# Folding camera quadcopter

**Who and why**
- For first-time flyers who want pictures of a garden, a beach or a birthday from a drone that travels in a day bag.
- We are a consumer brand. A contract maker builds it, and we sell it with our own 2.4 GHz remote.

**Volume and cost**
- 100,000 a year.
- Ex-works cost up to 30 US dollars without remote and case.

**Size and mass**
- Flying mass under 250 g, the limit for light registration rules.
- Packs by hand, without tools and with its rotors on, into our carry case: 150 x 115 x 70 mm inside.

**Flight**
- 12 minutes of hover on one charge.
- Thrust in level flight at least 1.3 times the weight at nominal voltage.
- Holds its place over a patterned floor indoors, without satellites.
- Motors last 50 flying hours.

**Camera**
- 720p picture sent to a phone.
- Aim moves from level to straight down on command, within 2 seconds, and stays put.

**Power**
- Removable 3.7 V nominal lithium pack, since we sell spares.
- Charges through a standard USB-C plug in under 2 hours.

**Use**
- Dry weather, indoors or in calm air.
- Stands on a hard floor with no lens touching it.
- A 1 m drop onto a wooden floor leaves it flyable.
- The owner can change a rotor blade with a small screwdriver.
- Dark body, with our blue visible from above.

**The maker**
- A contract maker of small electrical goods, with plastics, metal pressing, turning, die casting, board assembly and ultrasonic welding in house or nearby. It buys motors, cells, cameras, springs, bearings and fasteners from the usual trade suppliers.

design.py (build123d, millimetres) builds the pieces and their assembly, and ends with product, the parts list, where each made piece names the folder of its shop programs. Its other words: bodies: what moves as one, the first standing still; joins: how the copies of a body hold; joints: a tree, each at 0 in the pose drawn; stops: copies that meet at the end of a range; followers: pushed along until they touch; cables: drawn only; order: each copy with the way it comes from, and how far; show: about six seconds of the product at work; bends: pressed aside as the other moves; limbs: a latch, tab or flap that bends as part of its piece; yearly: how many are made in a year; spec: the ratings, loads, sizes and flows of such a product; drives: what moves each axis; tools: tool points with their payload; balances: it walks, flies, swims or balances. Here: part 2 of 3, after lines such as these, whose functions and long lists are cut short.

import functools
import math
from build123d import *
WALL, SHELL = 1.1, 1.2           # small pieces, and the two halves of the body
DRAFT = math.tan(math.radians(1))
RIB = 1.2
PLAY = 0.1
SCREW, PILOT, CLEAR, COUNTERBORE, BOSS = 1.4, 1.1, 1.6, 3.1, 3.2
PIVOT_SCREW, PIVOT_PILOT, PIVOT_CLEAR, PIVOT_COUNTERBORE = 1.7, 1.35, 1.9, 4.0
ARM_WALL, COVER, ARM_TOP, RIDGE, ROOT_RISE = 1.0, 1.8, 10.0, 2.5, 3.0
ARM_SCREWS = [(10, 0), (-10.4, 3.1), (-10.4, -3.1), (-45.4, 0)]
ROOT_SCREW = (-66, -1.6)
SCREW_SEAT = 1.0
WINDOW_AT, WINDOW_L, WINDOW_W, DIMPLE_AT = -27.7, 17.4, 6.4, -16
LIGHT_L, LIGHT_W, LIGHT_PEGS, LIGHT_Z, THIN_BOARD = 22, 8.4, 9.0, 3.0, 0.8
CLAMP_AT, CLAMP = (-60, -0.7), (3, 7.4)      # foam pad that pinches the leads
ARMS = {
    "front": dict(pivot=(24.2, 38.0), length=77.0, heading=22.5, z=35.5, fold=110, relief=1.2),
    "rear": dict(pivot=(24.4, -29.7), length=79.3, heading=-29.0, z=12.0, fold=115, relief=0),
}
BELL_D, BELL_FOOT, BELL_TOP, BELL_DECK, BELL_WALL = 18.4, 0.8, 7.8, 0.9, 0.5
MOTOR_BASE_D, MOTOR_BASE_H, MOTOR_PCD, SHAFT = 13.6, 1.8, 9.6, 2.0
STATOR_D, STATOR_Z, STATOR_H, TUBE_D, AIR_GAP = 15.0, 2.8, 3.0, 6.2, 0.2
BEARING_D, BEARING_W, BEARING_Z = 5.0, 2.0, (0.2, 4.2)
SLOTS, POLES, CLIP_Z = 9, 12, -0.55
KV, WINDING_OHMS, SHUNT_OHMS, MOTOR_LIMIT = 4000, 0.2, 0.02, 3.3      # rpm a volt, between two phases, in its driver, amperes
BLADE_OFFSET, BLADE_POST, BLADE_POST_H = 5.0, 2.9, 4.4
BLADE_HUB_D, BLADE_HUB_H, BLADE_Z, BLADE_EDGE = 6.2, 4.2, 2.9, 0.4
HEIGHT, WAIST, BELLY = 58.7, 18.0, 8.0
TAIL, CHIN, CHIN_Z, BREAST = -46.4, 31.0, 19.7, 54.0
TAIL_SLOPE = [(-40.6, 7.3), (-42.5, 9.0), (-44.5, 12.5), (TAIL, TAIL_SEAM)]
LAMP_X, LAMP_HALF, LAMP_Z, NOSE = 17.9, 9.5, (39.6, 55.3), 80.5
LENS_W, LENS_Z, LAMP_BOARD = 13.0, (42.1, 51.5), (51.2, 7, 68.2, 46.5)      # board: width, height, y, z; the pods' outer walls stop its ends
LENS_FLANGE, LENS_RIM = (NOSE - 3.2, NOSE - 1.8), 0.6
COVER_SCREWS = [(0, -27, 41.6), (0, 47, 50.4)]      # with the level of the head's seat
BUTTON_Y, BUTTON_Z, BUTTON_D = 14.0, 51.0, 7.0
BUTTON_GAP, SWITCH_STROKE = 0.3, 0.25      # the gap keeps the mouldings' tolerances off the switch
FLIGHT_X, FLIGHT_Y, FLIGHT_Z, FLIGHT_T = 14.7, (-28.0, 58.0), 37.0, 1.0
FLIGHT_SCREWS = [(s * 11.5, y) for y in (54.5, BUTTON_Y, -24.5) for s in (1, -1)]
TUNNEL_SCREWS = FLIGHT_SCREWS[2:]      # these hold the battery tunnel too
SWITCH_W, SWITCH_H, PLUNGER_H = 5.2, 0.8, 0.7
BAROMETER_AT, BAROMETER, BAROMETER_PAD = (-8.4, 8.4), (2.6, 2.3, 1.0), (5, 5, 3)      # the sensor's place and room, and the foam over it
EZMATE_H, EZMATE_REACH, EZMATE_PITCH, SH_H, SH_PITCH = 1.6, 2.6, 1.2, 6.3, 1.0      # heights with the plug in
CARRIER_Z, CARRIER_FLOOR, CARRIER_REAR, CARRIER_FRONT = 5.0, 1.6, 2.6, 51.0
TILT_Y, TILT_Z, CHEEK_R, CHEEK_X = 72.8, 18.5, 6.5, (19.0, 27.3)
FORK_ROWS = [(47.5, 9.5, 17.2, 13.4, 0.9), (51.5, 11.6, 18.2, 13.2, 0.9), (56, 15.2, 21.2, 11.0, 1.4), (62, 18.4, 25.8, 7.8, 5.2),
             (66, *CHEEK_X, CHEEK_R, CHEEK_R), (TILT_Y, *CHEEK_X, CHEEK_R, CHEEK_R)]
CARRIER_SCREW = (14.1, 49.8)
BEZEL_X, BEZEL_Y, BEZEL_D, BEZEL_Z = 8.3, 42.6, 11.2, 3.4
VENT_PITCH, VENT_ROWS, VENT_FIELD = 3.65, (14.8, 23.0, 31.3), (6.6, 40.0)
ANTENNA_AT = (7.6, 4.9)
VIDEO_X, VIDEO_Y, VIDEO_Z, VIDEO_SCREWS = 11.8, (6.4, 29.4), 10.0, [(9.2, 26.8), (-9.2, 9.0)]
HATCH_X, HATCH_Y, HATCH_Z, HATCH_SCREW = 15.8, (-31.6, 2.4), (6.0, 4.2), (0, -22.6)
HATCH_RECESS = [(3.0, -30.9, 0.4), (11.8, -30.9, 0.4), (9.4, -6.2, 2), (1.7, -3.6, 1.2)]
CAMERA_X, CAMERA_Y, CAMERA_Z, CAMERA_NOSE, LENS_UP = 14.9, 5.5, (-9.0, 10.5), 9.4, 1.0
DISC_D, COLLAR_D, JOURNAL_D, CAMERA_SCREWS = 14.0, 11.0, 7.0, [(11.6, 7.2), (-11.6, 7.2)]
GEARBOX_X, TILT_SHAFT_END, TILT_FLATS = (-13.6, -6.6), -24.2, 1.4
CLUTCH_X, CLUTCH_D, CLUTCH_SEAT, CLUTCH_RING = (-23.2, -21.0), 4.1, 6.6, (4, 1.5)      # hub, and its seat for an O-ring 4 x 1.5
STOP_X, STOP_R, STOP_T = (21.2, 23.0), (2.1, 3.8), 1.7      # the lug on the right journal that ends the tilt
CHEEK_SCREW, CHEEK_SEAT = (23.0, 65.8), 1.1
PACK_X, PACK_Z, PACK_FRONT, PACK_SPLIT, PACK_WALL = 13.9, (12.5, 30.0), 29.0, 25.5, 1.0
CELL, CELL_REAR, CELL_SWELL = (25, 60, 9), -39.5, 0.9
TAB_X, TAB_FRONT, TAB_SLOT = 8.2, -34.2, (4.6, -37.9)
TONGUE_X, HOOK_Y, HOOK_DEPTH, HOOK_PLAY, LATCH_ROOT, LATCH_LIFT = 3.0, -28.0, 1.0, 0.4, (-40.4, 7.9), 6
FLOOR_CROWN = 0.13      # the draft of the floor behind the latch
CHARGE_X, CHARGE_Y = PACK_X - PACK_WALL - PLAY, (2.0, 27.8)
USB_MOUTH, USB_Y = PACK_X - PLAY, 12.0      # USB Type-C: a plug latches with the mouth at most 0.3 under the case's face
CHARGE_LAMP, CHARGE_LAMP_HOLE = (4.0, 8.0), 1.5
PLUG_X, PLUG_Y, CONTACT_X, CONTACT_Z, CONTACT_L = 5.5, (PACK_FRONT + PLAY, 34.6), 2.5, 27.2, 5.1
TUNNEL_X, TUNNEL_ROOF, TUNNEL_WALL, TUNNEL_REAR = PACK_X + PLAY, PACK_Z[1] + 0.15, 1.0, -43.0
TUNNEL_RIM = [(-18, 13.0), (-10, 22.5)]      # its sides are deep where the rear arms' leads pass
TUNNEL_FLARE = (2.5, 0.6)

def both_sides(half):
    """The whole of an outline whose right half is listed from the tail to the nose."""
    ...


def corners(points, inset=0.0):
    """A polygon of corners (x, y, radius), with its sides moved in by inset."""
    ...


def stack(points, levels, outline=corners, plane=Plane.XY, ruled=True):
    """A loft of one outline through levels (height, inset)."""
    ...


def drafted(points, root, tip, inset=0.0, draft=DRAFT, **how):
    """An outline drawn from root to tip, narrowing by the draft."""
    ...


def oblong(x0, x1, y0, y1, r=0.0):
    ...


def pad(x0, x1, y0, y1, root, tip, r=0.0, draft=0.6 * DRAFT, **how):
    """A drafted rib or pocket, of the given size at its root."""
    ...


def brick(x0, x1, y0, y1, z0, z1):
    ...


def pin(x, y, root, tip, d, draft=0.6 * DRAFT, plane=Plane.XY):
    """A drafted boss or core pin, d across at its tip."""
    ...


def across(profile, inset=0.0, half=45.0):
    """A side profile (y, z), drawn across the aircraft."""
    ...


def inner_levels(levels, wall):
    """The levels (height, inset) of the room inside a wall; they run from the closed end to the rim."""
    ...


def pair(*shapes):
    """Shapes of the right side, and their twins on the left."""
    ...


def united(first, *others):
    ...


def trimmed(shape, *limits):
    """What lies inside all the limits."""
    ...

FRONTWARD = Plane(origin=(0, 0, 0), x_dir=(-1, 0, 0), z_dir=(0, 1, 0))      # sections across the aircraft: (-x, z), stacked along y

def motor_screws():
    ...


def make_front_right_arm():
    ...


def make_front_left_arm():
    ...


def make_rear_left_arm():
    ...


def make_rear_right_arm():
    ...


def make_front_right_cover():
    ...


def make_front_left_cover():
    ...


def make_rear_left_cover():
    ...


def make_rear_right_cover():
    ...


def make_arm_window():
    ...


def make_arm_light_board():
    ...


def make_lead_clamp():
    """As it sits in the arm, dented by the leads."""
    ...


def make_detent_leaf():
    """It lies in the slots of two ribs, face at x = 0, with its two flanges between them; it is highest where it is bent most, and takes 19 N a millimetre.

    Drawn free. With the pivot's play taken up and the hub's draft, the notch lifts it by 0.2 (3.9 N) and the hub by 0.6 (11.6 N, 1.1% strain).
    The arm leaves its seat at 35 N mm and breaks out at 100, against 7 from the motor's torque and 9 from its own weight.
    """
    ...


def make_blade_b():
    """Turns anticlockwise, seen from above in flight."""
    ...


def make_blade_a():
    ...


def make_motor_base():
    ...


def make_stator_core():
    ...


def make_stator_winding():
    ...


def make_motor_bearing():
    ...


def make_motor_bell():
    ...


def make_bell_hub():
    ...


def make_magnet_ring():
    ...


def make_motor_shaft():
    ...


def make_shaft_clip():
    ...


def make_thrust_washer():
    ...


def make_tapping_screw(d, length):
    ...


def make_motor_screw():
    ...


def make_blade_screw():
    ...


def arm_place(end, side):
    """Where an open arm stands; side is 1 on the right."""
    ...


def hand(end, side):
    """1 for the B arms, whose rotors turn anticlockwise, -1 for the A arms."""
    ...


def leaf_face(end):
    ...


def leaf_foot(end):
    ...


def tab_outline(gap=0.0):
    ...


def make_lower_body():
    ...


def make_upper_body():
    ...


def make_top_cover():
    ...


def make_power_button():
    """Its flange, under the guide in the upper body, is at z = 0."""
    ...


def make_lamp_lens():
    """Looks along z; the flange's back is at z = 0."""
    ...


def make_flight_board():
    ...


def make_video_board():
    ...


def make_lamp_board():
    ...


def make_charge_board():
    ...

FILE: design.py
def make_barometer_pad():
    """It keeps draughts and light off the sensor's port; as it sits, dented by the sensor."""
    with BuildPart() as foam:
        Box(*BAROMETER_PAD, align=(Align.CENTER, Align.CENTER, Align.MIN))
        Box(*BAROMETER, align=(Align.CENTER, Align.CENTER, Align.MIN), mode=Mode.SUBTRACT)
    return foam.part


def make_power_switch():
    with BuildPart() as switch:
        Box(SWITCH_W, SWITCH_W, SWITCH_H, align=(Align.CENTER, Align.CENTER, Align.MIN))
        add(pin(0, 0, SWITCH_H - 0.3 - SWITCH_STROKE, SWITCH_H, 2.1, 0), mode=Mode.SUBTRACT)
    return switch.part


def make_switch_plunger():
    with BuildPart() as plunger:
        add(pin(0, 0, SWITCH_H - 0.3, SWITCH_H + PLUNGER_H, 2.0, 0))
    return plunger.part


# ---- Camera carrier and belly

def fork_section(row, way, wall=0.0, slant=1.0):
    """Half the fork's section: way is -1 for the carrier, 1 for its cap."""
    y, x0, x1, depth, height = row
    tall = (height if way > 0 else depth) - wall * (1 + (slant - 1) / 2)
    x0, x1, bevel = x0 + wall * slant, x1 - wall * slant, min(2.2 - wall * 0.7, 0.45 * tall)
    lean = 0.03 * tall
    points = [(x0, 0), (x0 + lean, tall), (x1 - lean - bevel, tall), (x1 - lean, tall - bevel), (x1, 0)]
    return Wire.make_polygon([(x, y, TILT_Z + way * z) for x, z in points])


@functools.cache
def fork(way, wall=0.0):
    """The right arm of the fork with its round cheek."""
    rows = FORK_ROWS[3:] if wall and way > 0 else FORK_ROWS
    sections = [fork_section(row, way, wall, 1.25 if row[0] < 66 else 1) for row in rows]
    cheek = Solid.revolve(Face(sections[-1]), 90, Axis((0, TILT_Y, TILT_Z), (-way, 0, 0)))
    return united(Solid.make_loft(sections, True), cheek)


def under_carrier_rim():
    return across([(-40, -30), (110, -30), (110, TILT_Z), (CHIN + 1.2, TILT_Z), (CHIN + 0.05, BELLY), (-40, BELLY)], half=70)


def carrier_plan():
    return both_sides([(16.3, -6, 0), (16.3, 27.5, 0), (17.4, 28.5, 0), (17.4, CARRIER_FRONT + 1.6, 1.5)])


@functools.cache
def carrier_skin(wall=0.0):
    levels = [(CARRIER_Z, 2.4), (CARRIER_Z + 2.2, 0.2), (TILT_Z + 1, -DRAFT)]
    if wall:
        levels = inner_levels(levels, wall)
    side = [(CARRIER_REAR + 0.1, CARRIER_Z - 3), (CARRIER_FRONT - 0.2, CARRIER_Z - 3), (CARRIER_FRONT + 0.3, 25), (CARRIER_REAR - 0.3, 25)]
    tray = trimmed(stack(carrier_plan(), levels), across(side, wall)).solid()
    skin = united(tray, *pair(fork(-1, wall)))
    return skin.cut(brick(-20, 20, 0, CARRIER_FRONT, 0, CARRIER_Z + CARRIER_FLOOR * wall / WALL)).solid() if wall else skin


def journal_bores():
    return pair(pin(TILT_Y, TILT_Z, CHEEK_X[0] - 0.5, CHEEK_X[0] + 2.0, JOURNAL_D + 0.2, 0, Plane.YZ))


def flex_gate():
    return pad(-5.5, 5.5, CARRIER_FRONT - 2.5, CARRIER_FRONT + 2, TILT_Z + 1, TILT_Z - 6, draft=0.03)


def clutch_seat(way):
    """The rib in the left cheek whose half bore grips the clutch's O-ring."""
    rib = pad(CLUTCH_X[0] + PLAY, CLUTCH_X[1] - PLAY, CHEEK_SCREW[1], TILT_Y + 7, TILT_Z + way * 7, TILT_Z)
    return trimmed(rib.cut(pin(TILT_Y, TILT_Z, CLUTCH_X[0] - 1, CLUTCH_X[1] + 1, CLUTCH_SEAT, 0, Plane.YZ)).solid(), fork(way, WALL / 2).mirror(Plane.YZ))


def tilt_stop(way):
    """The rib in the right cheek that the camera's lug meets, level in the carrier and looking down in the cap."""
    ends = (CHEEK_SCREW[1], TILT_Y - STOP_R[0] + 0.5) if way > 0 else (TILT_Y + STOP_T + 0.03, TILT_Y + 7)
    return trimmed(drafted(oblong(*STOP_X, *ends), TILT_Z + 0.03 * way, TILT_Z + way * 7, draft=-0.52 * DRAFT), fork(way, WALL / 2))


def cheek_boss(way, length):
    """A web from wall to wall of the right cheek."""
    y = CHEEK_SCREW[1]
    return trimmed(drafted(oblong(15, 30, y - length / 2, y + length / 2), TILT_Z, TILT_Z + way * 7, draft=-0.52 * DRAFT), fork(way, WALL / 2)).solid()


def vent_columns():
    return [VENT_PITCH * (k - 2.5) for k in range(6)]


def make_camera_carrier():
    floor = CARRIER_Z + CARRIER_FLOOR
    with BuildPart() as carrier:
        add(carrier_skin())
        add(carrier_skin(WALL), mode=Mode.SUBTRACT)
        add(under_carrier_rim(), mode=Mode.INTERSECT)
        # Vent: six sunken lanes with three slots each
        add([pad(x - 1.4, x + 1.4, *VENT_FIELD, CARRIER_Z - 0.1, CARRIER_Z + 0.6, draft=0.3) for x in vent_columns()], mode=Mode.SUBTRACT)
        with BuildSketch(Plane.XY.offset(CARRIER_Z - 1)):
            with Locations(*[(x, y) for x in vent_columns() for y in VENT_ROWS]):
                SlotOverall(4.2, 1.3, rotation=90)
            with Locations(ANTENNA_AT):
                Circle(0.7)
        extrude(amount=3, mode=Mode.SUBTRACT)
        add([pad(-3.8, 2.4, y - 0.35, y + 0.35, CARRIER_Z - 0.1, CARRIER_Z + 0.4, draft=0.2) for y in (3.9, 5.3)], mode=Mode.SUBTRACT)
        # Lens pad, bezels and bumpers
        add(pad(-13.8, 13.8, BEZEL_Y - 1.6, BEZEL_Y + 5, CARRIER_Z + 0.3, CARRIER_Z - 0.6, 0.5, draft=0.3))
        bumper = [oblong(10.9, 13.7, 23.4, BEZEL_Y - 1, 0.3), oblong(11.1, 13.5, 27.2, 35.6, 0.3)]
        add(pair(Solid.make_loft([corners(outline).moved(Pos(0, 0, z)) for outline, z in zip(bumper, (CARRIER_Z + 0.3, CARRIER_Z - 2.2))], True)))
        add(pair(pin(BEZEL_X, BEZEL_Y, floor - 0.2, BEZEL_Z, BEZEL_D - 0.2, 0.05)))
        for d, depth in ((9.4, 0.6), (8.0, 1.2)):
            add(pair(pin(BEZEL_X, BEZEL_Y, BEZEL_Z - 0.1, BEZEL_Z + depth, d, 0.15)), mode=Mode.SUBTRACT)
        with BuildSketch(Plane.XY.offset(BEZEL_Z + 1.2)):      # the right bezel holds a moulded dummy lens
            with Locations((BEZEL_X, BEZEL_Y)):
                Circle(1.3)
                with PolarLocations(3.1, 8):
                    Circle(0.5)
        extrude(amount=0.4, mode=Mode.SUBTRACT)
        add([pin(-BEZEL_X, BEZEL_Y, BEZEL_Z, floor + 1, 6.4, 0), pin(0, BEZEL_Y + 1.4, CARRIER_Z - 0.7, CARRIER_Z + 0.3, 1.8, 0.45)], mode=Mode.SUBTRACT)
        # Inside: screw towers, board bosses, the belly camera's nest, the tongue under the hatch
        add(pair(*trimmed(pin(*CARRIER_SCREW, CARRIER_Z, TILT_Z, 5.0), carrier_skin(WALL / 2)).solids()))
        add([pin(x, y, floor - 0.5, VIDEO_Z, BOSS) for x, y in VIDEO_SCREWS] + [clutch_seat(-1), brick(-5, 5, CARRIER_REAR - 1.6, CARRIER_REAR + 0.5, BELLY - 1, BELLY)]
            + [pad(-BEZEL_X - 2.5, -BEZEL_X + 2.5, BEZEL_Y + s * 4.6 - 0.5, BEZEL_Y + s * 4.6 + 0.5, floor - 0.2, floor + 2.8) for s in (1, -1)])
        add([tilt_stop(-1), *pair(cheek_boss(-1, RIB), pin(*CHEEK_SCREW, TILT_Z - CHEEK_R + 0.8, TILT_Z, BOSS))])
        add(pair(pin(*CHEEK_SCREW, TILT_Z + 1, TILT_Z - 4.6, PILOT, 0.5 * DRAFT)), mode=Mode.SUBTRACT)
        add([*journal_bores(), flex_gate(), *pair(pin(*CARRIER_SCREW, CARRIER_Z - 1, TILT_Z - 1.3, COUNTERBORE - 0.2))]
            + [pin(x, y, VIDEO_Z + 1, floor - 0.3, PILOT, 0.5 * DRAFT) for x, y in VIDEO_SCREWS], mode=Mode.SUBTRACT)
        add(pair(pin(*CARRIER_SCREW, TILT_Z - 2, TILT_Z + 1, CLEAR, 0)), mode=Mode.SUBTRACT)
    return carrier.part


def make_cheek_cap():
    edge = [(17.3, CHIN + 3, 1), (17.3, 47.6, 0), *((x1 - 0.1, y, 0) for y, x0, x1, *_ in FORK_ROWS[1:3]), (FORK_ROWS[2][1] + 0.1, FORK_ROWS[2][0], 0), (FORK_ROWS[1][1], CARRIER_FRONT + 0.3, 0)]
    with BuildPart() as cap:
        add(drafted(both_sides(edge), TILT_Z, CHIN_Z))
        add(pair(fork(1)))
        add(pair(fork(1, WALL)), mode=Mode.SUBTRACT)
        add([clutch_seat(1), tilt_stop(1), *pair(cheek_boss(1, COUNTERBORE + 2.2))])
        add(pair(pin(*CHEEK_SCREW, TILT_Z + 8, TILT_Z + CHEEK_SEAT, COUNTERBORE)), mode=Mode.SUBTRACT)
        with BuildSketch(Plane.XY.offset(TILT_Z)):
            with Locations((0, 41.5)):
                RectangleRounded(22, 11, 2)
            with Locations(*[(s * x, y) for x, y in (CARRIER_SCREW, CHEEK_SCREW) for s in (1, -1)]):
                Circle(CLEAR / 2)
        extrude(amount=2, mode=Mode.SUBTRACT)
        add(journal_bores(), mode=Mode.SUBTRACT)
    return cap.part


def make_belly_hatch():
    (rear, front), (rear_z, front_z) = HATCH_Y, HATCH_Z
    def section(y, z, bevel):
        half = [(HATCH_X - 0.1 - bevel, z), (HATCH_X - 0.1, z + 0.7 * bevel), (HATCH_X, BELLY)]
        return Wire.make_polygon([(x, y, z) for x, z in half] + [(-x, y, z) for x, z in reversed(half)])
    waist = -16.5
    waist_z = rear_z + (front_z - rear_z) * (waist - rear) / (front - rear)
    with BuildPart() as hatch:
        add(Solid.make_loft([section(rear, rear_z, 0.5), section(waist, waist_z, 0.5), section(waist + 1.5, waist_z - 0.08, 2.2), section(front, front_z, 2.2)], True))
        add(across([(rear + 0.5, 3), (front - 0.2, 3), (front, BELLY), (rear, BELLY)]), mode=Mode.INTERSECT)
        add(pair(drafted(HATCH_RECESS, front_z, rear_z + 0.4, -0.5, draft=0.33)), mode=Mode.SUBTRACT)
        # Cored from behind; two pegs locate it
        add(pad(-11, 11, front - 4.3, front - 1.1, BELLY + 0.1, front_z + 1.7, 0.8), mode=Mode.SUBTRACT)
        add([brick(-5.2, 5.2, front - 2, front + 1, BELLY - 1.05, BELLY + 1), pin(*HATCH_SCREW, 3, BELLY - 1, COUNTERBORE)], mode=Mode.SUBTRACT)
        add(pin(*HATCH_SCREW, 3, BELLY + 1, CLEAR, 0), mode=Mode.SUBTRACT)
        add(pair(pin(HATCH_X - 2.6, front - 3, BELLY - 0.1, BELLY + 1, 1.5)))
    return hatch.part


# ---- Nose camera: its origin is on the tilt axis

def camera_outline():
    return oblong(-CAMERA_X, CAMERA_X, *CAMERA_Z, 2.6)


def camera_nose(wall=0.0):
    outline = oblong(-9.4, 9.4, LENS_UP - 6.6, LENS_UP + 6.6, 4)
    return stack(outline, [(CAMERA_Y - 2, wall), (CAMERA_NOSE - 0.8 - 1.3 * wall, wall + 0.2), (CAMERA_NOSE - 1.3 * wall, wall + 0.9)], plane=FRONTWARD)


def camera_skin(way, wall=0.0):
    """The front half (way 1) or the back half (way -1)."""
    levels = [(0, wall), (way * (CAMERA_Y - 0.5 - wall), wall + 0.1), (way * (CAMERA_Y - wall), wall + 0.5)]
    shell = stack(camera_outline(), levels, plane=FRONTWARD)
    return united(shell, camera_nose(wall)) if way > 0 else shell


def axle_bores():
    return [pin(0, 0, -CHEEK_X[0] - 3, -CAMERA_X + 2, 4.1, 0, Plane.YZ), pin(0, 0, CHEEK_X[0] + 3, CAMERA_X - 2, 4.1, 0, Plane.YZ)]


def camera_half(way):
    x0, collar, journal = CAMERA_X - 0.6, COLLAR_D / 2, JOURNAL_D / 2
    with BuildPart() as trunnion:
        with BuildSketch():
            Polygon((x0, 0), (x0, collar - 1), (x0 + 1.5, collar - 1), (x0 + 1.6, collar), (x0 + 2.6, collar), (x0 + 2.7, collar - 0.6), (x0 + 3.3, collar - 0.6), (x0 + 3.4, collar - 0.2),
                    (CHEEK_X[0] - 0.25, collar - 0.2), (CHEEK_X[0] - 0.15, journal), (CHEEK_X[0] + 1.5, journal), (CHEEK_X[0] + 1.8, journal - 0.4), (CHEEK_X[0] + 1.9, 0), align=None)
        revolve(axis=Axis.X)
    with BuildPart() as half:
        add(camera_skin(way))
        disc = trimmed(pin(0, 0, CAMERA_Z[0] - 1.5, CAMERA_Z[0] + 0.8, DISC_D, 0), drafted(oblong(-9, 9, CAMERA_Z[0] - 1.5, CAMERA_Z[0] + 0.8), 0, way * 8, plane=FRONTWARD))
        add([disc, *(trimmed(t, brick(-30, 30, 0, way * 9, -9, 9)) for t in pair(trunnion.part.solid()))])
        add([camera_skin(way, WALL), *axle_bores()], mode=Mode.SUBTRACT)
        # Cradle of the tilt motor, and the bosses that hold the halves together
        deep = way * (CAMERA_Y - WALL + 0.2)
        saddles = [pad(-x - 0.65, -x + 0.65, -5.4, 6.2, way * CAMERA_NOSE, 0, plane=FRONTWARD) for x in (GEARBOX_X[1] + 0.7, GEARBOX_X[0] + 2.4)]
        bosses = [pad(*sorted((x * 0.86, x * 1.3)), z - 1.6, z + 4, deep, 0, 0.8, plane=FRONTWARD) if way > 0
                  else pin(x, z, deep, 0, COUNTERBORE + 2.2, plane=FRONTWARD) for x, z in CAMERA_SCREWS]
        add([trimmed(feature, camera_skin(way, WALL / 2)) for feature in saddles + bosses])
        add([pin(0, 0, GEARBOX_X[1] - 1, GEARBOX_X[1] + 3, 6.1, 0, Plane.YZ), brick(GEARBOX_X[0] - 0.05, GEARBOX_X[1] + 0.1, -3, 3, -3.6, 3.6)], mode=Mode.SUBTRACT)
    return half.part


def make_camera_front():
    with BuildPart() as front:
        add(camera_half(1))
        add(brick(CHEEK_X[0] + 1.45, STOP_X[1], 0, STOP_T, -STOP_R[1], -STOP_R[0]))
        add([pin(0, LENS_UP, CAMERA_NOSE + 0.1, CAMERA_NOSE - 0.3, 9.0, 0.8, FRONTWARD), pin(0, LENS_UP, 6, CAMERA_NOSE + 1, 6.2, 0, FRONTWARD)]
            + [pin(x, z, -1, CAMERA_Y - 1.1, PILOT, 0.5 * DRAFT, FRONTWARD) for x, z in CAMERA_SCREWS], mode=Mode.SUBTRACT)
        add([pad(-2.5, 2.5, LENS_UP + s * 4.9 - 0.85, LENS_UP + s * 4.9 + 0.85, CAMERA_NOSE - WALL + 0.1, 3.6, plane=FRONTWARD) for s in (1, -1)])      # the module's nest
    return front.part


def make_camera_back():
    with BuildPart() as back_half:
        add(camera_half(-1))
        add([pin(x, z, -CAMERA_Y - 1, -1.2, COUNTERBORE, plane=FRONTWARD) for x, z in CAMERA_SCREWS]
            + [pad(-4.8, 4.8, -6.6, -4.2, -CAMERA_Y - 1, -CAMERA_Y + 1.5, 0.8, plane=FRONTWARD)], mode=Mode.SUBTRACT)
        add([pin(x, z, -2, 1, CLEAR, 0, FRONTWARD) for x, z in CAMERA_SCREWS], mode=Mode.SUBTRACT)
    return back_half.part


def camera_module(barrel):
    """Looks along z; the holder's front is at z = 0."""
    with BuildPart() as module:
        Box(8, 8, 2.6, align=(Align.CENTER, Align.CENTER, Align.MAX))
        Cylinder(barrel / 2, 2.6, align=(Align.CENTER, Align.CENTER, Align.MIN))
        with BuildSketch(Plane.XY.offset(2.1)):
            with PolarLocations(barrel / 2, 8):
                Circle(barrel / 10)
        extrude(amount=0.5, mode=Mode.SUBTRACT)
        add(pin(0, 0, 2.7, 2.0, 1.4, 0.8), mode=Mode.SUBTRACT)
    return module.part


def make_camera_module():
    return camera_module(6.1)


def make_flow_camera():
    return camera_module(5.0)


def make_tilt_motor():
    with BuildPart() as motor:
        add([brick(*GEARBOX_X, -3, 3, -3.5, 3.5), pin(0, 0, GEARBOX_X[1], GEARBOX_X[1] + 13, 6, 0, Plane.YZ), pin(0, 0, GEARBOX_X[0], -CHEEK_X[0] - 0.5, 4, 0, Plane.YZ)])
        add(pin(0, 0, -CHEEK_X[0] - 1, GEARBOX_X[0], SHAFT + 0.06, 0, Plane.YZ), mode=Mode.SUBTRACT)
    return motor.part


def make_tilt_shaft():
    with BuildPart() as shaft:
        add(pin(0, 0, GEARBOX_X[0] - 0.1, TILT_SHAFT_END, SHAFT, 0, Plane.YZ))
        add([brick(TILT_SHAFT_END, CLUTCH_X[1], s * TILT_FLATS / 2, s * 2, -2, 2) for s in (1, -1)], mode=Mode.SUBTRACT)
    return shaft.part


def make_clutch_hub():
    """Pressed onto the flats of the tilt shaft, 0.04 tight; it lies along z, with its flange on z = 0.

    The O-ring between it and the cheek is squeezed by 17% and slips at about 15 N mm, under the 20 that the gearbox bears; the flats then carry 14 MPa.
    """
    flange, length, r = CLUTCH_X[0] - TILT_SHAFT_END, CLUTCH_X[1] - TILT_SHAFT_END, CLUTCH_D / 2
    with BuildPart() as hub:
        with BuildSketch(Plane.XZ):
            Polygon((0, 0), (CLUTCH_SEAT / 2 - 0.2, 0), (CLUTCH_SEAT / 2 - 0.2, flange), (r, flange), (r, length - 0.2), (r - 0.2, length), (0, length), align=None)
        revolve(axis=Axis.Z)
        with BuildSketch():
            Circle(SHAFT / 2)
            Rectangle(SHAFT, TILT_FLATS - 0.04, mode=Mode.INTERSECT)
        extrude(amount=length, mode=Mode.SUBTRACT)
        add(pin(0, 0, length + PLAY, length - 0.5, TILT_FLATS - 0.2, 1), mode=Mode.SUBTRACT)
    return hub.part


def make_clutch_ring():
    bore, cord = CLUTCH_RING
    with BuildPart() as ring:
        Torus((bore + cord) / 2, cord / 2)
    return ring.part


# ---- Battery

@functools.cache
def pack_skin(wall=0.0):
    (z0, z1), lean = PACK_Z, 0.2
    plan = oblong(-PACK_X, PACK_X, TAIL - 0.1, PACK_FRONT, 1.5)
    levels = [(z0 + wall, wall + 0.6), (z0 + wall + 0.4, wall + lean), (PACK_SPLIT, wall), (z1 - wall - 0.4, wall + lean / 2), (z1 - wall, wall + 0.5)]
    side = [(TAIL_SLOPE[2][0] + 0.5, z0 - 2.5), (40, z0 - 2.5), (40, 35), (TAIL - 2.5, 35)]
    return trimmed(stack(plan, levels), across(side, wall)).solid()


def latch_gap():
    """The room between the latch and the closed floor; two slides form it from the sides.

    The tongue's back meets the floor once the hook has risen 1.3, at about 9 N on the tab and 20 MPa in its root.
    """
    top, tab = PACK_Z[0] - FLOOR_CROWN - 0.02, TAIL_SLOPE[0][1] + 1.1
    stop = lambda y: (y, top - (y - LATCH_ROOT[0]) * math.tan(math.radians(LATCH_LIFT)))
    back_of_latch = [(-41.6, 9.6), (-40.2, tab), (TAB_FRONT - 2.2, tab), (TAB_FRONT - 2, 10.3), stop(HOOK_Y - 2.5), stop(HOOK_Y + 5)]

    def section(x):
        grow = 0.55 * DRAFT * abs(x)
        points = [(-43.2 - grow, top + grow, 0.6), *((y - grow * (y < -40), z - grow) for y, z in back_of_latch), (HOOK_Y + 5, top + grow)]
        return corners(points).moved(Location(Plane.YZ.offset(x)))
    return Solid.make_loft([section(x) for x in (-TAB_X - 1, 0, TAB_X + 1)], True)


def tab_slots():
    sole = TAIL_SLOPE[0][1]
    return pair(pad(TAB_SLOT[0] - 0.55, TAB_SLOT[0] + 0.55, TAB_SLOT[1] - 1.1, TAB_SLOT[1] + 1.1, sole - 0.1, sole + 1.5, 0.5))


def make_battery_case():
    sole, floor, top = TAIL_SLOPE[0][1], BELLY + SHELL, PACK_Z[0] + PLAY
    board = PACK_SPLIT - THIN_BOARD
    with BuildPart() as case:
        add(pack_skin())
        add([pack_skin(PACK_WALL), brick(-20, 20, -60, 40, PACK_SPLIT, 40)], mode=Mode.SUBTRACT)
        crown = [(0.7 - PACK_X, PACK_Z[0]), (0, PACK_Z[0] - FLOOR_CROWN), (PACK_X - 0.7, PACK_Z[0])]
        add(stack(crown, [(TAIL_SLOPE[2][0] + 0.7, 0), (HOOK_Y + 5, 0)], plane=FRONTWARD))
        # Thumb tab on its springy root, with the tongue and hook that go inside the belly
        root = [*TAIL_SLOPE[:2], (TAIL_SLOPE[2][0], top), (TAB_FRONT - 3, top), (TAB_FRONT - 3, sole + 1.05), (-30, sole + 1.05), (-30, sole)]
        outline = drafted(tab_outline(), top, sole - 1)
        tongue = [(TAB_FRONT - 3.5, floor + PLAY), (HOOK_Y, floor + PLAY), (HOOK_Y, floor - HOOK_DEPTH), (HOOK_Y + 0.7, floor - HOOK_DEPTH),
                  (HOOK_Y + 3, floor + 0.5), (HOOK_Y + 3, top), (TAB_FRONT - 3.5, top)]
        neck = trimmed(outline, brick(-TONGUE_X, TONGUE_X, TAB_FRONT - 3.5, 0, sole + 0.5, floor + 0.5))
        add([trimmed(across(root, half=10), outline), neck, across(tongue, half=TONGUE_X)])
        add(latch_gap(), mode=Mode.SUBTRACT)
        add(tab_slots(), mode=Mode.SUBTRACT)
        add([pad(-half, half, y - 0.4, y + 0.4, sole + 0.1, sole - 0.4, 0.35, draft=0.1) for half, y in ((2.2, -35.4), (3.0, -36.8), (3.7, -38.2), (4.4, -39.6))])
        # Stops for the cell, ledges for the charge board
        add(pair(pad(8.7, 10, CELL_REAR + CELL[1] + 0.3, PACK_FRONT - 0.5, PACK_Z[0] + 0.5, board), pad(10, 11.2, TAIL_SLOPE[2][0] + 0.6, CELL_REAR - 0.3, PACK_Z[0] + 0.5, 17)))
    return case.part


def lid_notches():
    """For the power socket, and for the USB-C socket by which the battery is charged once it is taken out."""
    return [pad(-5.2, 5.2, PACK_FRONT - 1.6, PACK_FRONT + 2, PACK_SPLIT - 1, PACK_SPLIT + 3.35), pad(PACK_X - 1.6, PACK_X + 2, USB_Y - 4.7, USB_Y + 4.7, PACK_SPLIT - 1, PACK_SPLIT + 3.35)]

def make_battery_lid():
    ceiling = PACK_Z[1] - WALL
    with BuildPart() as lid:
        add(pack_skin())
        add([pack_skin(WALL), brick(-20, 20, -60, 40, 0, PACK_SPLIT)], mode=Mode.SUBTRACT)
        # Tongues that locate it in the case, pegs on the board, ribs on the cell
        inner = PACK_X - PACK_WALL - 0.08
        add(pair(pad(inner - 1.05, inner + 0.6, -36, -10, ceiling + 0.2, PACK_SPLIT), pad(inner - 1.05, inner, -36, -10, PACK_SPLIT + 0.1, PACK_SPLIT - 0.9),
                 pin(9.5, CHARGE_Y[1] - 2.2, ceiling + 0.2, PACK_SPLIT, 1.6)) + [pin(-9.5, CHARGE_Y[0] + 2.2, ceiling + 0.2, PACK_SPLIT, 1.6)])
        add([pad(-8, 8, y - 0.6, y + 0.6, ceiling + 0.2, PACK_Z[0] + PACK_WALL + CELL[2] + CELL_SWELL) for y in (-32, CHARGE_Y[0] - 0.7)])
        add(lid_notches(), mode=Mode.SUBTRACT)
        # The charge lamp shines through a hole
        with BuildSketch(Plane.XY.offset(ceiling)):
            with Locations(CHARGE_LAMP):
                Circle(CHARGE_LAMP_HOLE / 2)
        extrude(amount=WALL, mode=Mode.SUBTRACT)
    return lid.part


def make_cell():
    with BuildPart() as cell:
        Box(*CELL, align=(Align.CENTER, Align.MIN, Align.MIN))
        fillet(cell.edges().filter_by(Axis.Y), 2)
    return cell.part


def contact(y0, y1, gap0, gap1):
    """A length of the right contact blade, larger all round by a gap at each end."""
    blade = oblong(-CONTACT_X - 0.3, -CONTACT_X + 0.3, CONTACT_Z - 1.05, CONTACT_Z + 1.05)
    return stack(blade, [(y0, -gap0), (y1, -gap1)], plane=FRONTWARD)


def make_battery_socket():
    with BuildPart() as socket:
        add(brick(-5, 5, PACK_FRONT - 6.5, PACK_FRONT, PACK_SPLIT, PACK_SPLIT + 3.3))
        add(pair(contact(PACK_FRONT - 5.5, PACK_FRONT - 1.2, 0.08, 0.08), contact(PACK_FRONT - 1.2, PACK_FRONT, 0.08, 0.5)), mode=Mode.SUBTRACT)
    return socket.part


def make_battery_plug():
    tip = PLUG_Y[0] - CONTACT_L
    with BuildPart() as plug:
        add([brick(-PLUG_X, PLUG_X, *PLUG_Y, CONTACT_Z - 2, FLIGHT_Z), *pair(contact(tip + 0.8, PLUG_Y[0], 0, 0), contact(tip, tip + 0.8, -0.2, 0))])
    return plug.part


def tunnel_skin(wall=0.0):
    """The tunnel's outside, or the room inside a wall, which is open at the tail."""
    x, top = TUNNEL_X + TUNNEL_WALL - wall, TUNNEL_ROOF + TUNNEL_WALL - wall
    return pad(-x, x, TUNNEL_REAR - 5 * bool(wall), PACK_FRONT + TUNNEL_WALL - wall, top, TUNNEL_RIM[0][1] - 1, draft=-0.52 * DRAFT)


def under_tunnel_rim():
    (rear, low), (front, high) = TUNNEL_RIM
    return across([(-70, 0), (50, 0), (50, high), (front, high), (rear, low), (-70, low)])


def tunnel_mouth():
    """The room under the roof's upturned end."""
    run, rise = TUNNEL_FLARE
    return across([(TUNNEL_REAR - run, TUNNEL_ROOF - 1), (TUNNEL_REAR + 2 * run, TUNNEL_ROOF - rise), (TUNNEL_REAR - run, TUNNEL_ROOF + 2 * rise)], half=TUNNEL_X)


def plug_notch():
    x, y = PLUG_X + PLAY, PLUG_Y[0] - CONTACT_L - 0.4
    plan = both_sides([(CONTACT_X + 0.7, y, 0.5), (CONTACT_X + 0.7, PACK_FRONT - 0.3, 0), (x, PACK_FRONT - 0.3, 0), (x, PLUG_Y[1], 0)])
    return drafted(plan, FLIGHT_Z, TUNNEL_RIM[1][1] - 1, 0.06, -0.52 * DRAFT)


def tunnel_wells(wall=0.0):
    """Wells for the screws; their floors bear on the flight board."""
    return [pin(x, y, TUNNEL_ROOF - 1 + 1.3 * wall, FLIGHT_Z - TUNNEL_WALL + wall, COUNTERBORE + 2 * wall) for x, y in TUNNEL_SCREWS]


def make_battery_tunnel():
    """It guides the pack from the tail to the contacts and stops it there, keeps the leads out of its way, and backs the flight board under the power switch."""
    (run, rise), top = TUNNEL_FLARE, TUNNEL_ROOF + TUNNEL_WALL
    with BuildPart() as tunnel:
        add([tunnel_skin(), across([(TUNNEL_REAR, top), (TUNNEL_REAR + run, top), (TUNNEL_REAR, top + rise)], half=TUNNEL_X + TUNNEL_WALL)])
        add([tunnel_skin(TUNNEL_WALL), under_tunnel_rim(), plug_notch()], mode=Mode.SUBTRACT)
        add(tunnel_mouth(), mode=Mode.SUBTRACT)
        x = TUNNEL_SCREWS[0][0]
        add([*tunnel_wells(TUNNEL_WALL), pad(-x, x, BUTTON_Y - 0.55, BUTTON_Y + 0.55, TUNNEL_ROOF + 0.3, FLIGHT_Z)])
        add(tunnel_wells(), mode=Mode.SUBTRACT)
        with BuildSketch(Plane.XY.offset(FLIGHT_Z)):
            with Locations(*TUNNEL_SCREWS):
                Circle(CLEAR / 2)
        extrude(amount=-TUNNEL_WALL, mode=Mode.SUBTRACT)
    return tunnel.part


# ---- Places

LAID = Pos(0, 0, HEIGHT) * Rot(0, 180, 0)
UP, DOWN, AFT = [0, 0, -1], [0, 0, 1], [0, -1, 0]      # the aircraft's own ways, as it lies
HEAD_DOWN, LOOK_AHEAD = Rot(180, 0, 0), Rot(-90, 0, 0)
# Name, end, side, where the rotor stands, where its two blades point, and how far each can swing.
# A blade is free until it meets its twin; its range is that with the twin as drawn
CORNERS = [
    ("front right", "front", 1, 232, (156.5, 160.5), ([-2, 212], [-238, 1.5])),
    ("front left", "front", -1, 298, (-76.5, -12.5), ([-122, 67], [-6, 260])),
    ("rear right", "rear", 1, 140, (202.5, 207.5), ([-199, 10.5], [-9.5, 242])),
    ("rear left", "rear", -1, -85, (-48, -135), ([-90.5, 99.5], [-259.5, 6.5])),
]
STOWED = [(274, 200.5), (288, -21), (105, 165), (68, 15)]      # where rotor and blades point before an arm is folded
ARM_AT = [LAID * arm_place(end, side) for _, end, side, *_ in CORNERS]
HANDS = [hand(end, side) for _, end, side, *_ in CORNERS]
MOTOR_AT = [arm * Pos(0, 0, ARM_TOP) for arm in ARM_AT]
BELL_AT = [LAID * Pos(arm_place(end, side).position) * Pos(0, 0, ARM_TOP) * Rot(0, 0, turn) for _, end, side, turn, *_ in CORNERS]
BLADE_AT = [[bell * Pos(s * BLADE_OFFSET, 0, BELL_TOP + PLAY) * Rot(0, 0, point - corner[3]) for s, point in zip((1, -1), corner[4])] for bell, corner in zip(BELL_AT, CORNERS)]
CAMERA_AT = LAID * Pos(0, TILT_Y, TILT_Z)
SWITCH_AT = LAID * Pos(0, BUTTON_Y, FLIGHT_Z + FLIGHT_T)


def spot(x, y, z, place=LAID):
    """A point of the aircraft, or of a placed link, in the product's frame."""
    return [round(v, 3) for v in (place * Pos(x, y, z)).position]


def arm_screw_places(k):
    seats = [(x, y, SCREW_SEAT) for x, y in ARM_SCREWS] + [(*ROOT_SCREW, ROOT_RISE + SCREW_SEAT)]
    return [ARM_AT[k] * Pos(x, y * HANDS[k], z) * HEAD_DOWN for x, y, z in seats]


def leaf_place(end, side):
    return LAID * Pos(side * leaf_face(end), ARMS[end]["pivot"][1], leaf_foot(end)) * Rot(0, 0, 90 - 90 * side)


if __name__ == "__main__":
    window, light, leaf, lens, clamp = make_arm_window(), make_arm_light_board(), make_detent_leaf(), make_lamp_lens(), make_lead_clamp()
    base, core, winding, bearing, bell = make_motor_base(), make_stator_core(), make_stator_winding(), make_motor_bearing(), make_motor_bell()
    hub, magnets, shaft, clip, washer = make_bell_hub(), make_magnet_ring(), make_motor_shaft(), make_shaft_clip(), make_thrust_washer()
    blade_a, blade_b, blade_screw, motor_screw = make_blade_a(), make_blade_b(), make_blade_screw(), make_motor_screw()
    screw, tunnel_screw, carrier_screw, pivot_screw = make_tapping_screw(SCREW, 4), make_tapping_screw(SCREW, 6), make_tapping_screw(SCREW, 8), make_tapping_screw(PIVOT_SCREW, 8)
    assembly = Compound(children=[
        LAID * make_lower_body(),  # Lower body-1
        LAID * make_upper_body(),  # Upper body-1
        LAID * make_top_cover(),  # Top cover-1
        LAID * Pos(0, BUTTON_Y, BUTTON_Z) * make_power_button(),  # Power button-1
        LAID * make_camera_carrier(),  # Camera carrier-1
        LAID * make_cheek_cap(),  # Cheek cap-1
        LAID * make_belly_hatch(),  # Belly hatch-1
        *[LAID * Pos(s * LAMP_X, LENS_FLANGE[0], sum(LENS_Z) / 2) * LOOK_AHEAD * lens for s in (1, -1)],  # Lamp lens
        *[leaf_place(end, side) * leaf for _, end, side, *_ in CORNERS],  # Detent leaf
        LAID * Pos(0, 0, FLIGHT_Z) * make_flight_board(),  # Flight board-1
        LAID * Pos(*BAROMETER_AT, FLIGHT_Z + FLIGHT_T) * make_barometer_pad(),  # Barometer pad-1
        SWITCH_AT * make_power_switch(),  # Power switch-1
        SWITCH_AT * make_switch_plunger(),  # Switch plunger-1
        LAID * Pos(0, 0, VIDEO_Z) * make_video_board(),  # Video board-1
        LAID * Pos(0, *LAMP_BOARD[2:]) * LOOK_AHEAD * make_lamp_board(),  # Lamp board-1
        LAID * make_battery_plug(),  # Battery plug-1
        LAID * make_battery_tunnel(),  # Battery tunnel-1
        CAMERA_AT * make_camera_front(),  # Camera front-1
        CAMERA_AT * make_camera_back(),  # Camera back-1
        CAMERA_AT * Pos(0, CAMERA_NOSE - WALL - 1.6, LENS_UP) * LOOK_AHEAD * make_camera_module(),  # Camera module-1
        LAID * Pos(-BEZEL_X, BEZEL_Y, CARRIER_Z + CARRIER_FLOOR) * HEAD_DOWN * make_flow_camera(),  # Flow camera-1
        CAMERA_AT * make_tilt_motor(),  # Tilt motor-1
        CAMERA_AT * make_tilt_shaft(),  # Tilt shaft-1
        CAMERA_AT * Pos(TILT_SHAFT_END, 0, 0) * Rot(0, 90, 0) * make_clutch_hub(),  # Clutch hub-1
        CAMERA_AT * Pos(sum(CLUTCH_X) / 2, 0, 0) * Rot(0, 90, 0) * make_clutch_ring(),  # Clutch ring-1
        LAID * make_battery_case(),  # Battery case-1
        LAID * make_battery_lid(),  # Battery lid-1
        LAID * Pos(0, CELL_REAR, PACK_Z[0] + PACK_WALL) * make_cell(),  # Cell-1
        LAID * Pos(0, 0, PACK_SPLIT - THIN_BOARD) * make_charge_board(),  # Charge board-1
        LAID * make_battery_socket(),  # Battery socket-1
        ARM_AT[0] * make_front_right_arm(),  # Front right arm-1
        ARM_AT[1] * make_front_left_arm(),  # Front left arm-1
        ARM_AT[2] * make_rear_right_arm(),  # Rear right arm-1
        ARM_AT[3] * make_rear_left_arm(),  # Rear left arm-1
        ARM_AT[0] * make_front_right_cover(),  # Front right cover-1
        ARM_AT[1] * make_front_left_cover(),  # Front left cover-1
        ARM_AT[2] * make_rear_right_cover(),  # Rear right cover-1
        ARM_AT[3] * make_rear_left_cover(),  # Rear left cover-1
        *[arm * Pos(WINDOW_AT, 0, 0) * window for arm in ARM_AT],  # Arm window
        *[arm * Pos(WINDOW_AT, 0, LIGHT_Z + THIN_BOARD) * HEAD_DOWN * light for arm in ARM_AT],  # Arm light board
        *[arm * Pos(CLAMP_AT[0], CLAMP_AT[1] * h, COVER + ROOT_RISE) * Rot(0, 0, 90 - 90 * h) * clamp for arm, h in zip(ARM_AT, HANDS)],  # Lead clamp
        *[motor * base for motor in MOTOR_AT],  # Motor base
        *[motor * Pos(0, 0, STATOR_Z) * core for motor in MOTOR_AT],  # Stator core
        *[motor * Pos(0, 0, STATOR_Z) * winding for motor in MOTOR_AT],  # Stator winding
        *[motor * Pos(0, 0, z) * bearing for motor in MOTOR_AT for z in BEARING_Z],  # Motor bearing
        *[rotor * bell for rotor in BELL_AT],  # Motor bell
        *[rotor * hub for rotor in BELL_AT],  # Bell hub
        *[rotor * Pos(0, 0, STATOR_Z - 0.3) * magnets for rotor in BELL_AT],  # Magnet ring
        *[rotor * shaft for rotor in BELL_AT],  # Motor shaft
        *[rotor * Pos(0, 0, CLIP_Z + 0.4) * washer for rotor in BELL_AT],  # Thrust washer
        *[rotor * Pos(0, 0, CLIP_Z) * clip for rotor in BELL_AT],  # Shaft clip
        *[place * blade_a for k in (1, 2) for place in BLADE_AT[k]],  # Blade A
        *[place * blade_b for k in (0, 3) for place in BLADE_AT[k]],  # Blade B
        *[rotor * Pos(s * BLADE_OFFSET, 0, BELL_TOP + BLADE_POST_H) * blade_screw for rotor in BELL_AT for s in (1, -1)],  # Blade screw
        *[motor * Pos(x, y, -ARM_WALL) * HEAD_DOWN * motor_screw for motor in MOTOR_AT for x, y in motor_screws()],  # Motor screw
        *[place * screw for k in range(4) for place in arm_screw_places(k)],  # Arm screw
        *[LAID * Pos(x, y, FLIGHT_Z) * HEAD_DOWN * screw for x, y in FLIGHT_SCREWS[:2]],  # Board screw
        *[LAID * Pos(x, y, VIDEO_Z + THIN_BOARD) * screw for x, y in VIDEO_SCREWS],  # Board screw
        *[LAID * Pos(x, y, FLIGHT_Z - TUNNEL_WALL) * HEAD_DOWN * tunnel_screw for x, y in TUNNEL_SCREWS],  # Tunnel screw
        *[LAID * Pos(*seat) * HEAD_DOWN * screw for seat in COVER_SCREWS],  # Cover screw
        *[CAMERA_AT * Pos(x, -1.2, z) * Rot(90, 0, 0) * screw for x, z in CAMERA_SCREWS],  # Camera screw
        *[LAID * Pos(s * CHEEK_SCREW[0], CHEEK_SCREW[1], TILT_Z + CHEEK_SEAT) * screw for s in (1, -1)],  # Cheek screw
        LAID * Pos(*HATCH_SCREW, BELLY - 1) * HEAD_DOWN * screw,  # Hatch screw-1
        *[LAID * Pos(s * CARRIER_SCREW[0], CARRIER_SCREW[1], TILT_Z - 1.3) * HEAD_DOWN * carrier_screw for s in (1, -1)],  # Carrier screw
        *[LAID * Pos(side * ARMS[end]["pivot"][0], ARMS[end]["pivot"][1], ARMS[end]["z"] + ROOT_RISE - PLAY - 2) * HEAD_DOWN * pivot_screw for _, end, side, *_ in CORNERS],  # Pivot screw
    ])


# ---- The product

def copies(name, *numbers):
    return [f"{name}-{n}" for n in numbers]


def made(name, material="ABS", finish="#1c1f21 plastic", **more):
    return {name: {"folder": name.lower().replace(" ", "_"), "material": material, "finish": finish, **more}}


def tapped(d, pitch, start, end, male=False):
    return {"male": male, "d": d, "pitch": pitch, "from": list(start), "to": list(end)}


MOTOR = f"brushless outrunner motor 1503, {KV} KV, {WINDING_OHMS} ohm, 3.7 V 4 A"
TILT_DRIVE = "geared DC motor 6 mm, planetary 699:1, 3 V 0.1 A"
SWITCH = "tactile switch 5.2 x 5.2 x 1.5 SMD, 3.4 N, 50 mA, sprung"
pieces = {
    **{k: v for name in ("Lower body", "Upper body", "Camera carrier", "Cheek cap", "Belly hatch", "Camera front", "Camera back", "Battery case", "Battery lid", "Battery tunnel",
                         *(f"{corner[0].capitalize()} {part}" for corner in CORNERS for part in ("arm", "cover"))) for k, v in made(name).items()},
    **made("Top cover", finish="#2446c4 plastic"),
    **made("Power button", finish="#2446c4 plastic"),
    **made("Lamp lens", "PC", "clear"),
    **made("Arm window", "PC", "#45433f plastic"),
    **made("Detent leaf", "acetal (POM)", "white plastic", flexible=True),
    **made("Clutch hub", "acetal (POM)", "white plastic"),
    **made("Blade A", "PA6", "#2a2e31 plastic"),
    **made("Blade B", "PA6", "#2a2e31 plastic"),
    **made("Flight board", "FR4", "green"),
    **made("Charge board", "FR4", "green"),
    **made("Video board", "FR4", "black"),
    **made("Lamp board", "FR4", "white"),
    **made("Arm light board", "FR4", "white"),
    "Motor base": {"bought": MOTOR, "material": "aluminium", "finish": "black anodised aluminium", "grams": 0.7, "threads": [tapped(SCREW, 0.3, (x, y, 0), (x, y, MOTOR_BASE_H)) for x, y in motor_screws()]},
    "Stator core": {"bought": MOTOR, "material": "electrical steel", "finish": "#3d6b4a paint", "grams": 1.5},
    "Stator winding": {"bought": MOTOR, "material": "copper", "finish": "copper", "grams": 0.9},
    "Motor bearing": {"bought": MOTOR, "material": "steel", "finish": "steel", "grams": 0.17},
    "Motor bell": {"bought": MOTOR, "material": "steel", "finish": "nickel", "grams": 1.6},
    "Bell hub": {"bought": MOTOR, "material": "aluminium", "finish": "black anodised aluminium", "grams": 0.5,
                   "threads": [tapped(1.6, 0.35, (s * BLADE_OFFSET, 0, BELL_TOP + BLADE_POST_H), (s * BLADE_OFFSET, 0, BELL_TOP)) for s in (1, -1)]},
    "Magnet ring": {"bought": MOTOR, "material": "neodymium", "finish": "nickel", "grams": 1.2},
    "Motor shaft": {"bought": MOTOR, "material": "steel", "finish": "steel", "grams": 0.2},
    "Thrust washer": {"bought": MOTOR, "material": "brass", "finish": "brass", "grams": 0.01},
    "Shaft clip": {"bought": MOTOR, "material": "steel", "finish": "blackened steel", "grams": 0.03},
    "Tilt motor": {"bought": TILT_DRIVE, "material": "steel", "finish": "steel", "grams": 1.5},
    "Tilt shaft": {"bought": TILT_DRIVE, "material": "steel", "finish": "steel", "grams": 0.2},
    "Clutch ring": {"bought": "ORING 4x1.5", "material": "rubber EPDM", "finish": "black rubber"},
    "Camera module": {"bought": "camera module OV2640, 720p JPEG, 8 x 8, bus address 0x30, with 21-way flex cable, 3.3 V 0.2 W", "material": "plastic", "finish": "black plastic", "grams": 0.5},
    "Flow camera": {"bought": "camera module GC032A, VGA 2-bit serial, 8 x 8, bus address 0x21, with 13-way flex cable, 3.3 V 0.1 W", "material": "plastic", "finish": "black plastic", "grams": 0.4},
    "Power switch": {"bought": SWITCH, "material": "steel", "finish": "steel", "grams": 0.1},
    "Switch plunger": {"bought": SWITCH, "material": "brass", "finish": "brass", "grams": 0.02},
    "Cell": {"bought": "lithium polymer pouch cell 902560, 3.7 V 1500 mAh 15 C, with 10k NTC thermistor on leads", "material": "aluminium laminate", "finish": "aluminium", "grams": 28},
    "Battery socket": {"bought": "blade battery connector, socket, 2 pole, pitch 5, 20 A", "material": "PA6", "finish": "black plastic", "grams": 0.5},
    "Battery plug": {"bought": "blade battery connector, right-angle plug for a board, 2 pole, pitch 5, 20 A", "material": "PA6", "finish": "black plastic", "grams": 1.0},
    # Drawn as it is squeezed, by 30%
    "Lead clamp": {"bought": "self-adhesive EVA foam pad 3 x 7.5 x 6", "material": "foam", "finish": "black foam", "grams": 0.02},
    "Barometer pad": {"bought": "open-cell PU foam pad 5 x 5 x 3, self-adhesive at its rim", "material": "foam", "finish": "black foam", "grams": 0.01},
    "Blade screw": {"bought": "wafer head cross screw M1.6x3 with locking patch", "material": "steel", "finish": "nickel", "threads": [tapped(1.6, 0.35, (0, 0, 0), (0, 0, -3), True)]},
    "Motor screw": {"bought": "pan head cross screw M1.4x2.5 with locking patch", "material": "steel", "finish": "nickel", "threads": [tapped(SCREW, 0.3, (0, 0, 0), (0, 0, -2.5), True)]},
    **{f"{name} screw": {"bought": "TAPPING 1.4x4", "finish": "nickel"} for name in ("Arm", "Board", "Cover", "Camera", "Cheek", "Hatch")},
    "Tunnel screw": {"bought": "TAPPING 1.4x6", "finish": "nickel"},
    "Carrier screw": {"bought": "TAPPING 1.4x8", "finish": "nickel"},
    "Pivot screw": {"bought": "TAPPING 1.7x8", "finish": "nickel"},
}

BLADES = [copies("Blade B", 1, 2), copies("Blade A", 1, 2), copies("Blade A", 3, 4), copies("Blade B", 3, 4)]
bodies = {"frame": ["Lower body-1"]}
joints, stops, drives, bends, arm_groups, blade_steps = [], [], [], [], [], []
spread, stowed = {}, {}      # joint values: blades flung out, and blades laid along each arm
for k, (name, end, side, turn, points, swings) in enumerate(CORNERS):
    heading, lying = STOWED[k]
    stowed[name] = {f"{name} rotor": HANDS[k] * (heading - turn)}
    for b, point in enumerate(points):
        spread[f"{name} blade {b + 1}"] = (turn + 180 * b - point + 180) % 360 - 180
        stowed[name][f"{name} blade {b + 1}"] = spread[f"{name} blade {b + 1}"] + (lying - heading - 180 * b + 180) % 360 - 180
for k, (name, end, side, turn, points, swings) in enumerate(CORNERS):
    n, arm = k + 1, ARMS[end]
    shell, cover = f"{name.capitalize()} arm-1", f"{name.capitalize()} cover-1"
    stator = [f"{part}-{n}" for part in ("Motor base", "Stator core", "Stator winding")] + copies("Motor bearing", 2 * n - 1, 2 * n)
    rotor = [f"{part}-{n}" for part in ("Motor bell", "Bell hub", "Magnet ring", "Motor shaft", "Thrust washer", "Shaft clip")]
    base_screws, cover_screws, blade_screws = copies("Motor screw", *range(3 * k + 1, 3 * k + 4)), copies("Arm screw", *range(5 * k + 1, 5 * k + 6)), copies("Blade screw", 2 * n - 1, 2 * n)
    bodies[f"{name} arm"] = [shell, cover, f"Arm window-{n}", f"Arm light board-{n}", f"Lead clamp-{n}", *stator, *base_screws, *cover_screws]
    bodies[f"{name} rotor"] = rotor + blade_screws
    first = {**stowed[name], **stowed[name.replace("front", "rear")], **({name.replace("front", "rear") + " fold": ARMS["rear"]["fold"]} if end == "front" else {})}
    spin = UP if HANDS[k] > 0 else DOWN
    joints += [{"name": f"{name} fold", "type": "hinge", "on": "frame", "moves": f"{name} arm", "at": spot(side * arm["pivot"][0], arm["pivot"][1], arm["z"] + 6),
                "axis": DOWN if HANDS[k] > 0 else UP, "range": [0, arm["fold"]], "after": first, "holds_by": [f"Detent leaf-{n}", shell]},
               {"name": f"{name} rotor", "type": "hinge", "on": f"{name} arm", "moves": f"{name} rotor", "at": spot(0, 0, STATOR_Z, MOTOR_AT[k]), "axis": spin}]
    for b, blade in enumerate(BLADES[k]):
        bodies[f"{name} blade {b + 1}"] = [blade]
        joints.append({"name": f"{name} blade {b + 1}", "type": "hinge", "on": f"{name} rotor", "moves": f"{name} blade {b + 1}", "at": spot(0, 0, BLADE_HUB_H / 2, BLADE_AT[k][b]),
                       "axis": UP, "range": swings[b]})
    stops += [{"joint": f"{name} fold", "at": at, "between": [shell, "Lower body-1"]} for at in (0, arm["fold"])]
    bends.append([f"Detent leaf-{n}", shell])
    # 4000 KV gives 2.4 mN m an ampere, and hover takes 1.5 A at 6,900 rpm. Winding, leads, switches and shunt make 0.34 ohm, the shared supply 0.045.
    # Full throttle is 3 A, 10,000 rpm and twice the weight from a charged cell (4.1 V), and 2.6 A, 9,100 rpm and 1.7 times the weight at 3.7 V
    drives.append({"joint": f"{name} rotor", "by": [f"Stator core-{n}", f"Motor bell-{n}"], "rated": 0.0035, "peak": 0.007, "speed": 60000})
    arm_groups.append({"group": f"{name} arm", "steps": [
        {"put": [shell]}, {"put": stator + rotor, "from": UP, "travel": 15}, {"put": base_screws, "from": DOWN, "travel": 15},
        {"put": [f"Arm light board-{n}", f"Lead clamp-{n}"], "from": DOWN, "travel": 8}, {"put": [f"Arm window-{n}"], "from": DOWN, "travel": 8},
        {"put": [cover], "from": DOWN, "travel": 12}, {"put": cover_screws, "from": DOWN, "travel": 8}]})
    blade_steps += [{"put": [blade], "from": UP, "travel": 10} for blade in BLADES[k]] + [{"put": blade_screws, "from": UP, "travel": 8}]

bodies["camera"] = ["Camera front-1", "Camera back-1", "Camera module-1", "Tilt motor-1", *copies("Camera screw", 1, 2)]
bodies["battery"] = ["Battery case-1", "Battery lid-1", "Cell-1", "Charge board-1", "Battery socket-1"]
bodies["button"] = ["Power button-1"]
bodies["plunger"] = ["Switch plunger-1"]
joints += [
    {"name": "camera tilt", "type": "hinge", "on": "frame", "moves": "camera", "at": spot(0, TILT_Y, TILT_Z), "axis": [1, 0, 0], "range": [0, 90]},
    {"name": "battery", "type": "slide", "on": "frame", "moves": "battery", "at": spot(0, 0, sum(PACK_Z) / 2), "axis": AFT, "range": [0, 78], "comes_out": True, "after": {"latch": LATCH_LIFT}},
    # The switch's dome returns the button, which then floats in its gap
    {"name": "button", "type": "slide", "on": "frame", "moves": "button", "at": spot(0, BUTTON_Y, BUTTON_Z), "axis": DOWN, "range": [0, BUTTON_GAP + SWITCH_STROKE]},
    {"name": "switch", "type": "slide", "on": "frame", "moves": "plunger", "at": spot(0, 0, SWITCH_H, SWITCH_AT), "axis": DOWN, "range": [0, SWITCH_STROKE]},
]
stops += [{"joint": "battery", "at": 0, "between": ["Battery lid-1", "Battery tunnel-1"]},
          {"joint": "button", "at": 0, "between": ["Power button-1", "Upper body-1"]}, {"joint": "switch", "at": SWITCH_STROKE, "between": ["Switch plunger-1", "Power switch-1"]},
          {"joint": "camera tilt", "at": 0, "between": ["Camera front-1", "Camera carrier-1"]}, {"joint": "camera tilt", "at": 90, "between": ["Camera front-1", "Cheek cap-1"]}]
# The motor has no sensor: it is run by eye and its gearing holds the camera. At the stops and under a knock the clutch slips, which sets the peak
drives.append({"joint": "camera tilt", "by": ["Tilt shaft-1", "Tilt motor-1"], "rated": 0.01, "peak": 0.015, "speed": 60})

order = [
    *arm_groups,
    {"group": "flight board", "steps": [{"put": ["Flight board-1"]}, {"put": ["Power switch-1", "Switch plunger-1"], "from": UP, "travel": 5}, {"put": ["Battery plug-1"], "from": DOWN, "travel": 8},
                                        {"put": ["Barometer pad-1"], "from": UP, "travel": 5}]},
    {"group": "clutch", "steps": [{"put": ["Clutch hub-1"]}, {"put": ["Clutch ring-1"], "from": [-1, 0, 0], "travel": 5}]},
    {"group": "camera", "steps": [
        {"put": ["Camera front-1"]}, {"put": ["Camera module-1"], "from": AFT, "travel": 15}, {"put": ["Tilt motor-1", "Tilt shaft-1"], "from": AFT, "travel": 10},
        {"put": ["Camera back-1"], "from": AFT, "travel": 10}, {"put": copies("Camera screw", 1, 2), "from": AFT, "travel": 10}, {"put": ["@clutch"], "from": [1, 0, 0], "travel": 6}]},
    # Both cameras' flat cables are latched on the video board's open face before the cap goes on
    {"group": "carrier", "steps": [
        {"put": ["Camera carrier-1"]}, {"put": ["Flow camera-1"], "from": UP, "travel": 20}, {"put": ["Video board-1"], "from": UP, "travel": 15},
        {"put": copies("Board screw", 3, 4), "from": UP, "travel": 15}, {"put": ["@camera"], "from": UP, "travel": 20}, {"put": ["Cheek cap-1"], "from": UP, "travel": 15},
        {"put": copies("Cheek screw", 1, 2), "from": UP, "travel": 12}]},
    {"group": "lower body", "steps": [
        {"put": ["Lower body-1"]}, {"put": ["@carrier"], "from": DOWN, "travel": 30}, {"put": copies("Carrier screw", 1, 2), "from": DOWN, "travel": 25},
        {"put": ["Belly hatch-1"], "from": DOWN, "travel": 10}, {"put": ["Hatch screw-1"], "from": DOWN, "travel": 10}]},
    {"group": "battery", "steps": [
        {"put": ["Battery case-1"]}, {"put": ["Cell-1"], "from": UP, "travel": 15}, {"put": ["Charge board-1"], "from": UP, "travel": 8},
        {"put": ["Battery socket-1"], "from": UP, "travel": 8}, {"put": ["Battery lid-1"], "from": UP, "travel": 10}]},
    {"put": ["Top cover-1"]},
    {"put": ["Upper body-1"], "from": DOWN, "travel": 25},
    {"put": copies("Cover screw", 1, 2), "from": DOWN, "travel": 35},
    {"put": ["Power button-1"], "from": DOWN, "travel": 45},
    {"put": ["@flight board"], "from": DOWN, "travel": 35},
    {"put": copies("Board screw", 1, 2), "from": DOWN, "travel": 30},
    {"put": ["Lamp board-1", *copies("Lamp lens", 1, 2)], "from": DOWN, "travel": 15},
    {"put": copies("Detent leaf", 1, 2, 3, 4), "from": DOWN, "travel": 15},
    # Each arm goes onto its post in the open position, and its plug is then pressed into the flight board
    *({"put": [f"@{corner[0]} arm"], "from": DOWN, "travel": 25} for corner in CORNERS),
    {"put": ["Battery tunnel-1"], "from": DOWN, "travel": 30},
    {"put": copies("Tunnel screw", 1, 2, 3, 4), "from": DOWN, "travel": 30},
    # The video and tilt leads are plugged in while the halves are still apart; their loops fold into the chin, ahead of the tunnel
    {"put": ["@lower body"], "from": DOWN, "travel": 45},
    {"put": copies("Pivot screw", 1, 2, 3, 4), "from": DOWN, "travel": 20},
    *blade_steps,
    {"put": ["@battery"], "from": AFT, "travel": 80},
]

# Supply: the cell (3.7 V, 22 A) goes through the charge board's protection switches and the blade connector, which stands on the flight board, to two main switches.
#   The power button turns them on and the processor holds them. A long press, a flat cell or the watchdog lets them go, and all that follows is then dead.
#   Motor rail, 3.7 V, 13.3 A at most: four motor drivers and the arm lamps. Auxiliary rail, 1 A: the nose lamps, the tilt driver and the converter.
#   4 V rail, 0.6 A, from a step-up converter that works down to 2 V. It feeds two 3.3 V regulators: processors, gyro, barometer and radio (0.07 A); video board and cameras (0.5 A).
# Rotor motors: a six-switch driver with its own controller, which reads a shunt and chops the current at 3.3 A, also at the start and with a blocked blade. They need no sensor.
#   Three 28 AWG leads and the arm lamp's two go through the arm and round its pivot to one keyed five-way plug; two contacts carry the current at a time.
# Arm and nose lamps, 75 mA in all: one low-side switch; the nose lamps have a two-wire lead with a keyed plug.
# Tilt motor, 0.1 A: an H-bridge, a two-wire lead with a keyed plug through the chin.
# Cameras: a flat cable each to the video board, which has a four-wire lead (4 V and serial line) with a keyed plug to the flight board.
# The radio's stop command turns all drivers off.
PHASE_WIRE, THIN_WIRE, FLAT_CABLE = 0.7, 0.5, 0.2
BOARD_TOP, EZMATE_Z = FLIGHT_Z + FLIGHT_T, FLIGHT_Z - EZMATE_H / 2
RED, BLACK, WHITE, YELLOW, AMBER = "#b3261e plastic", "black plastic", "white plastic", "#d8b021 plastic", "#b5651d plastic"
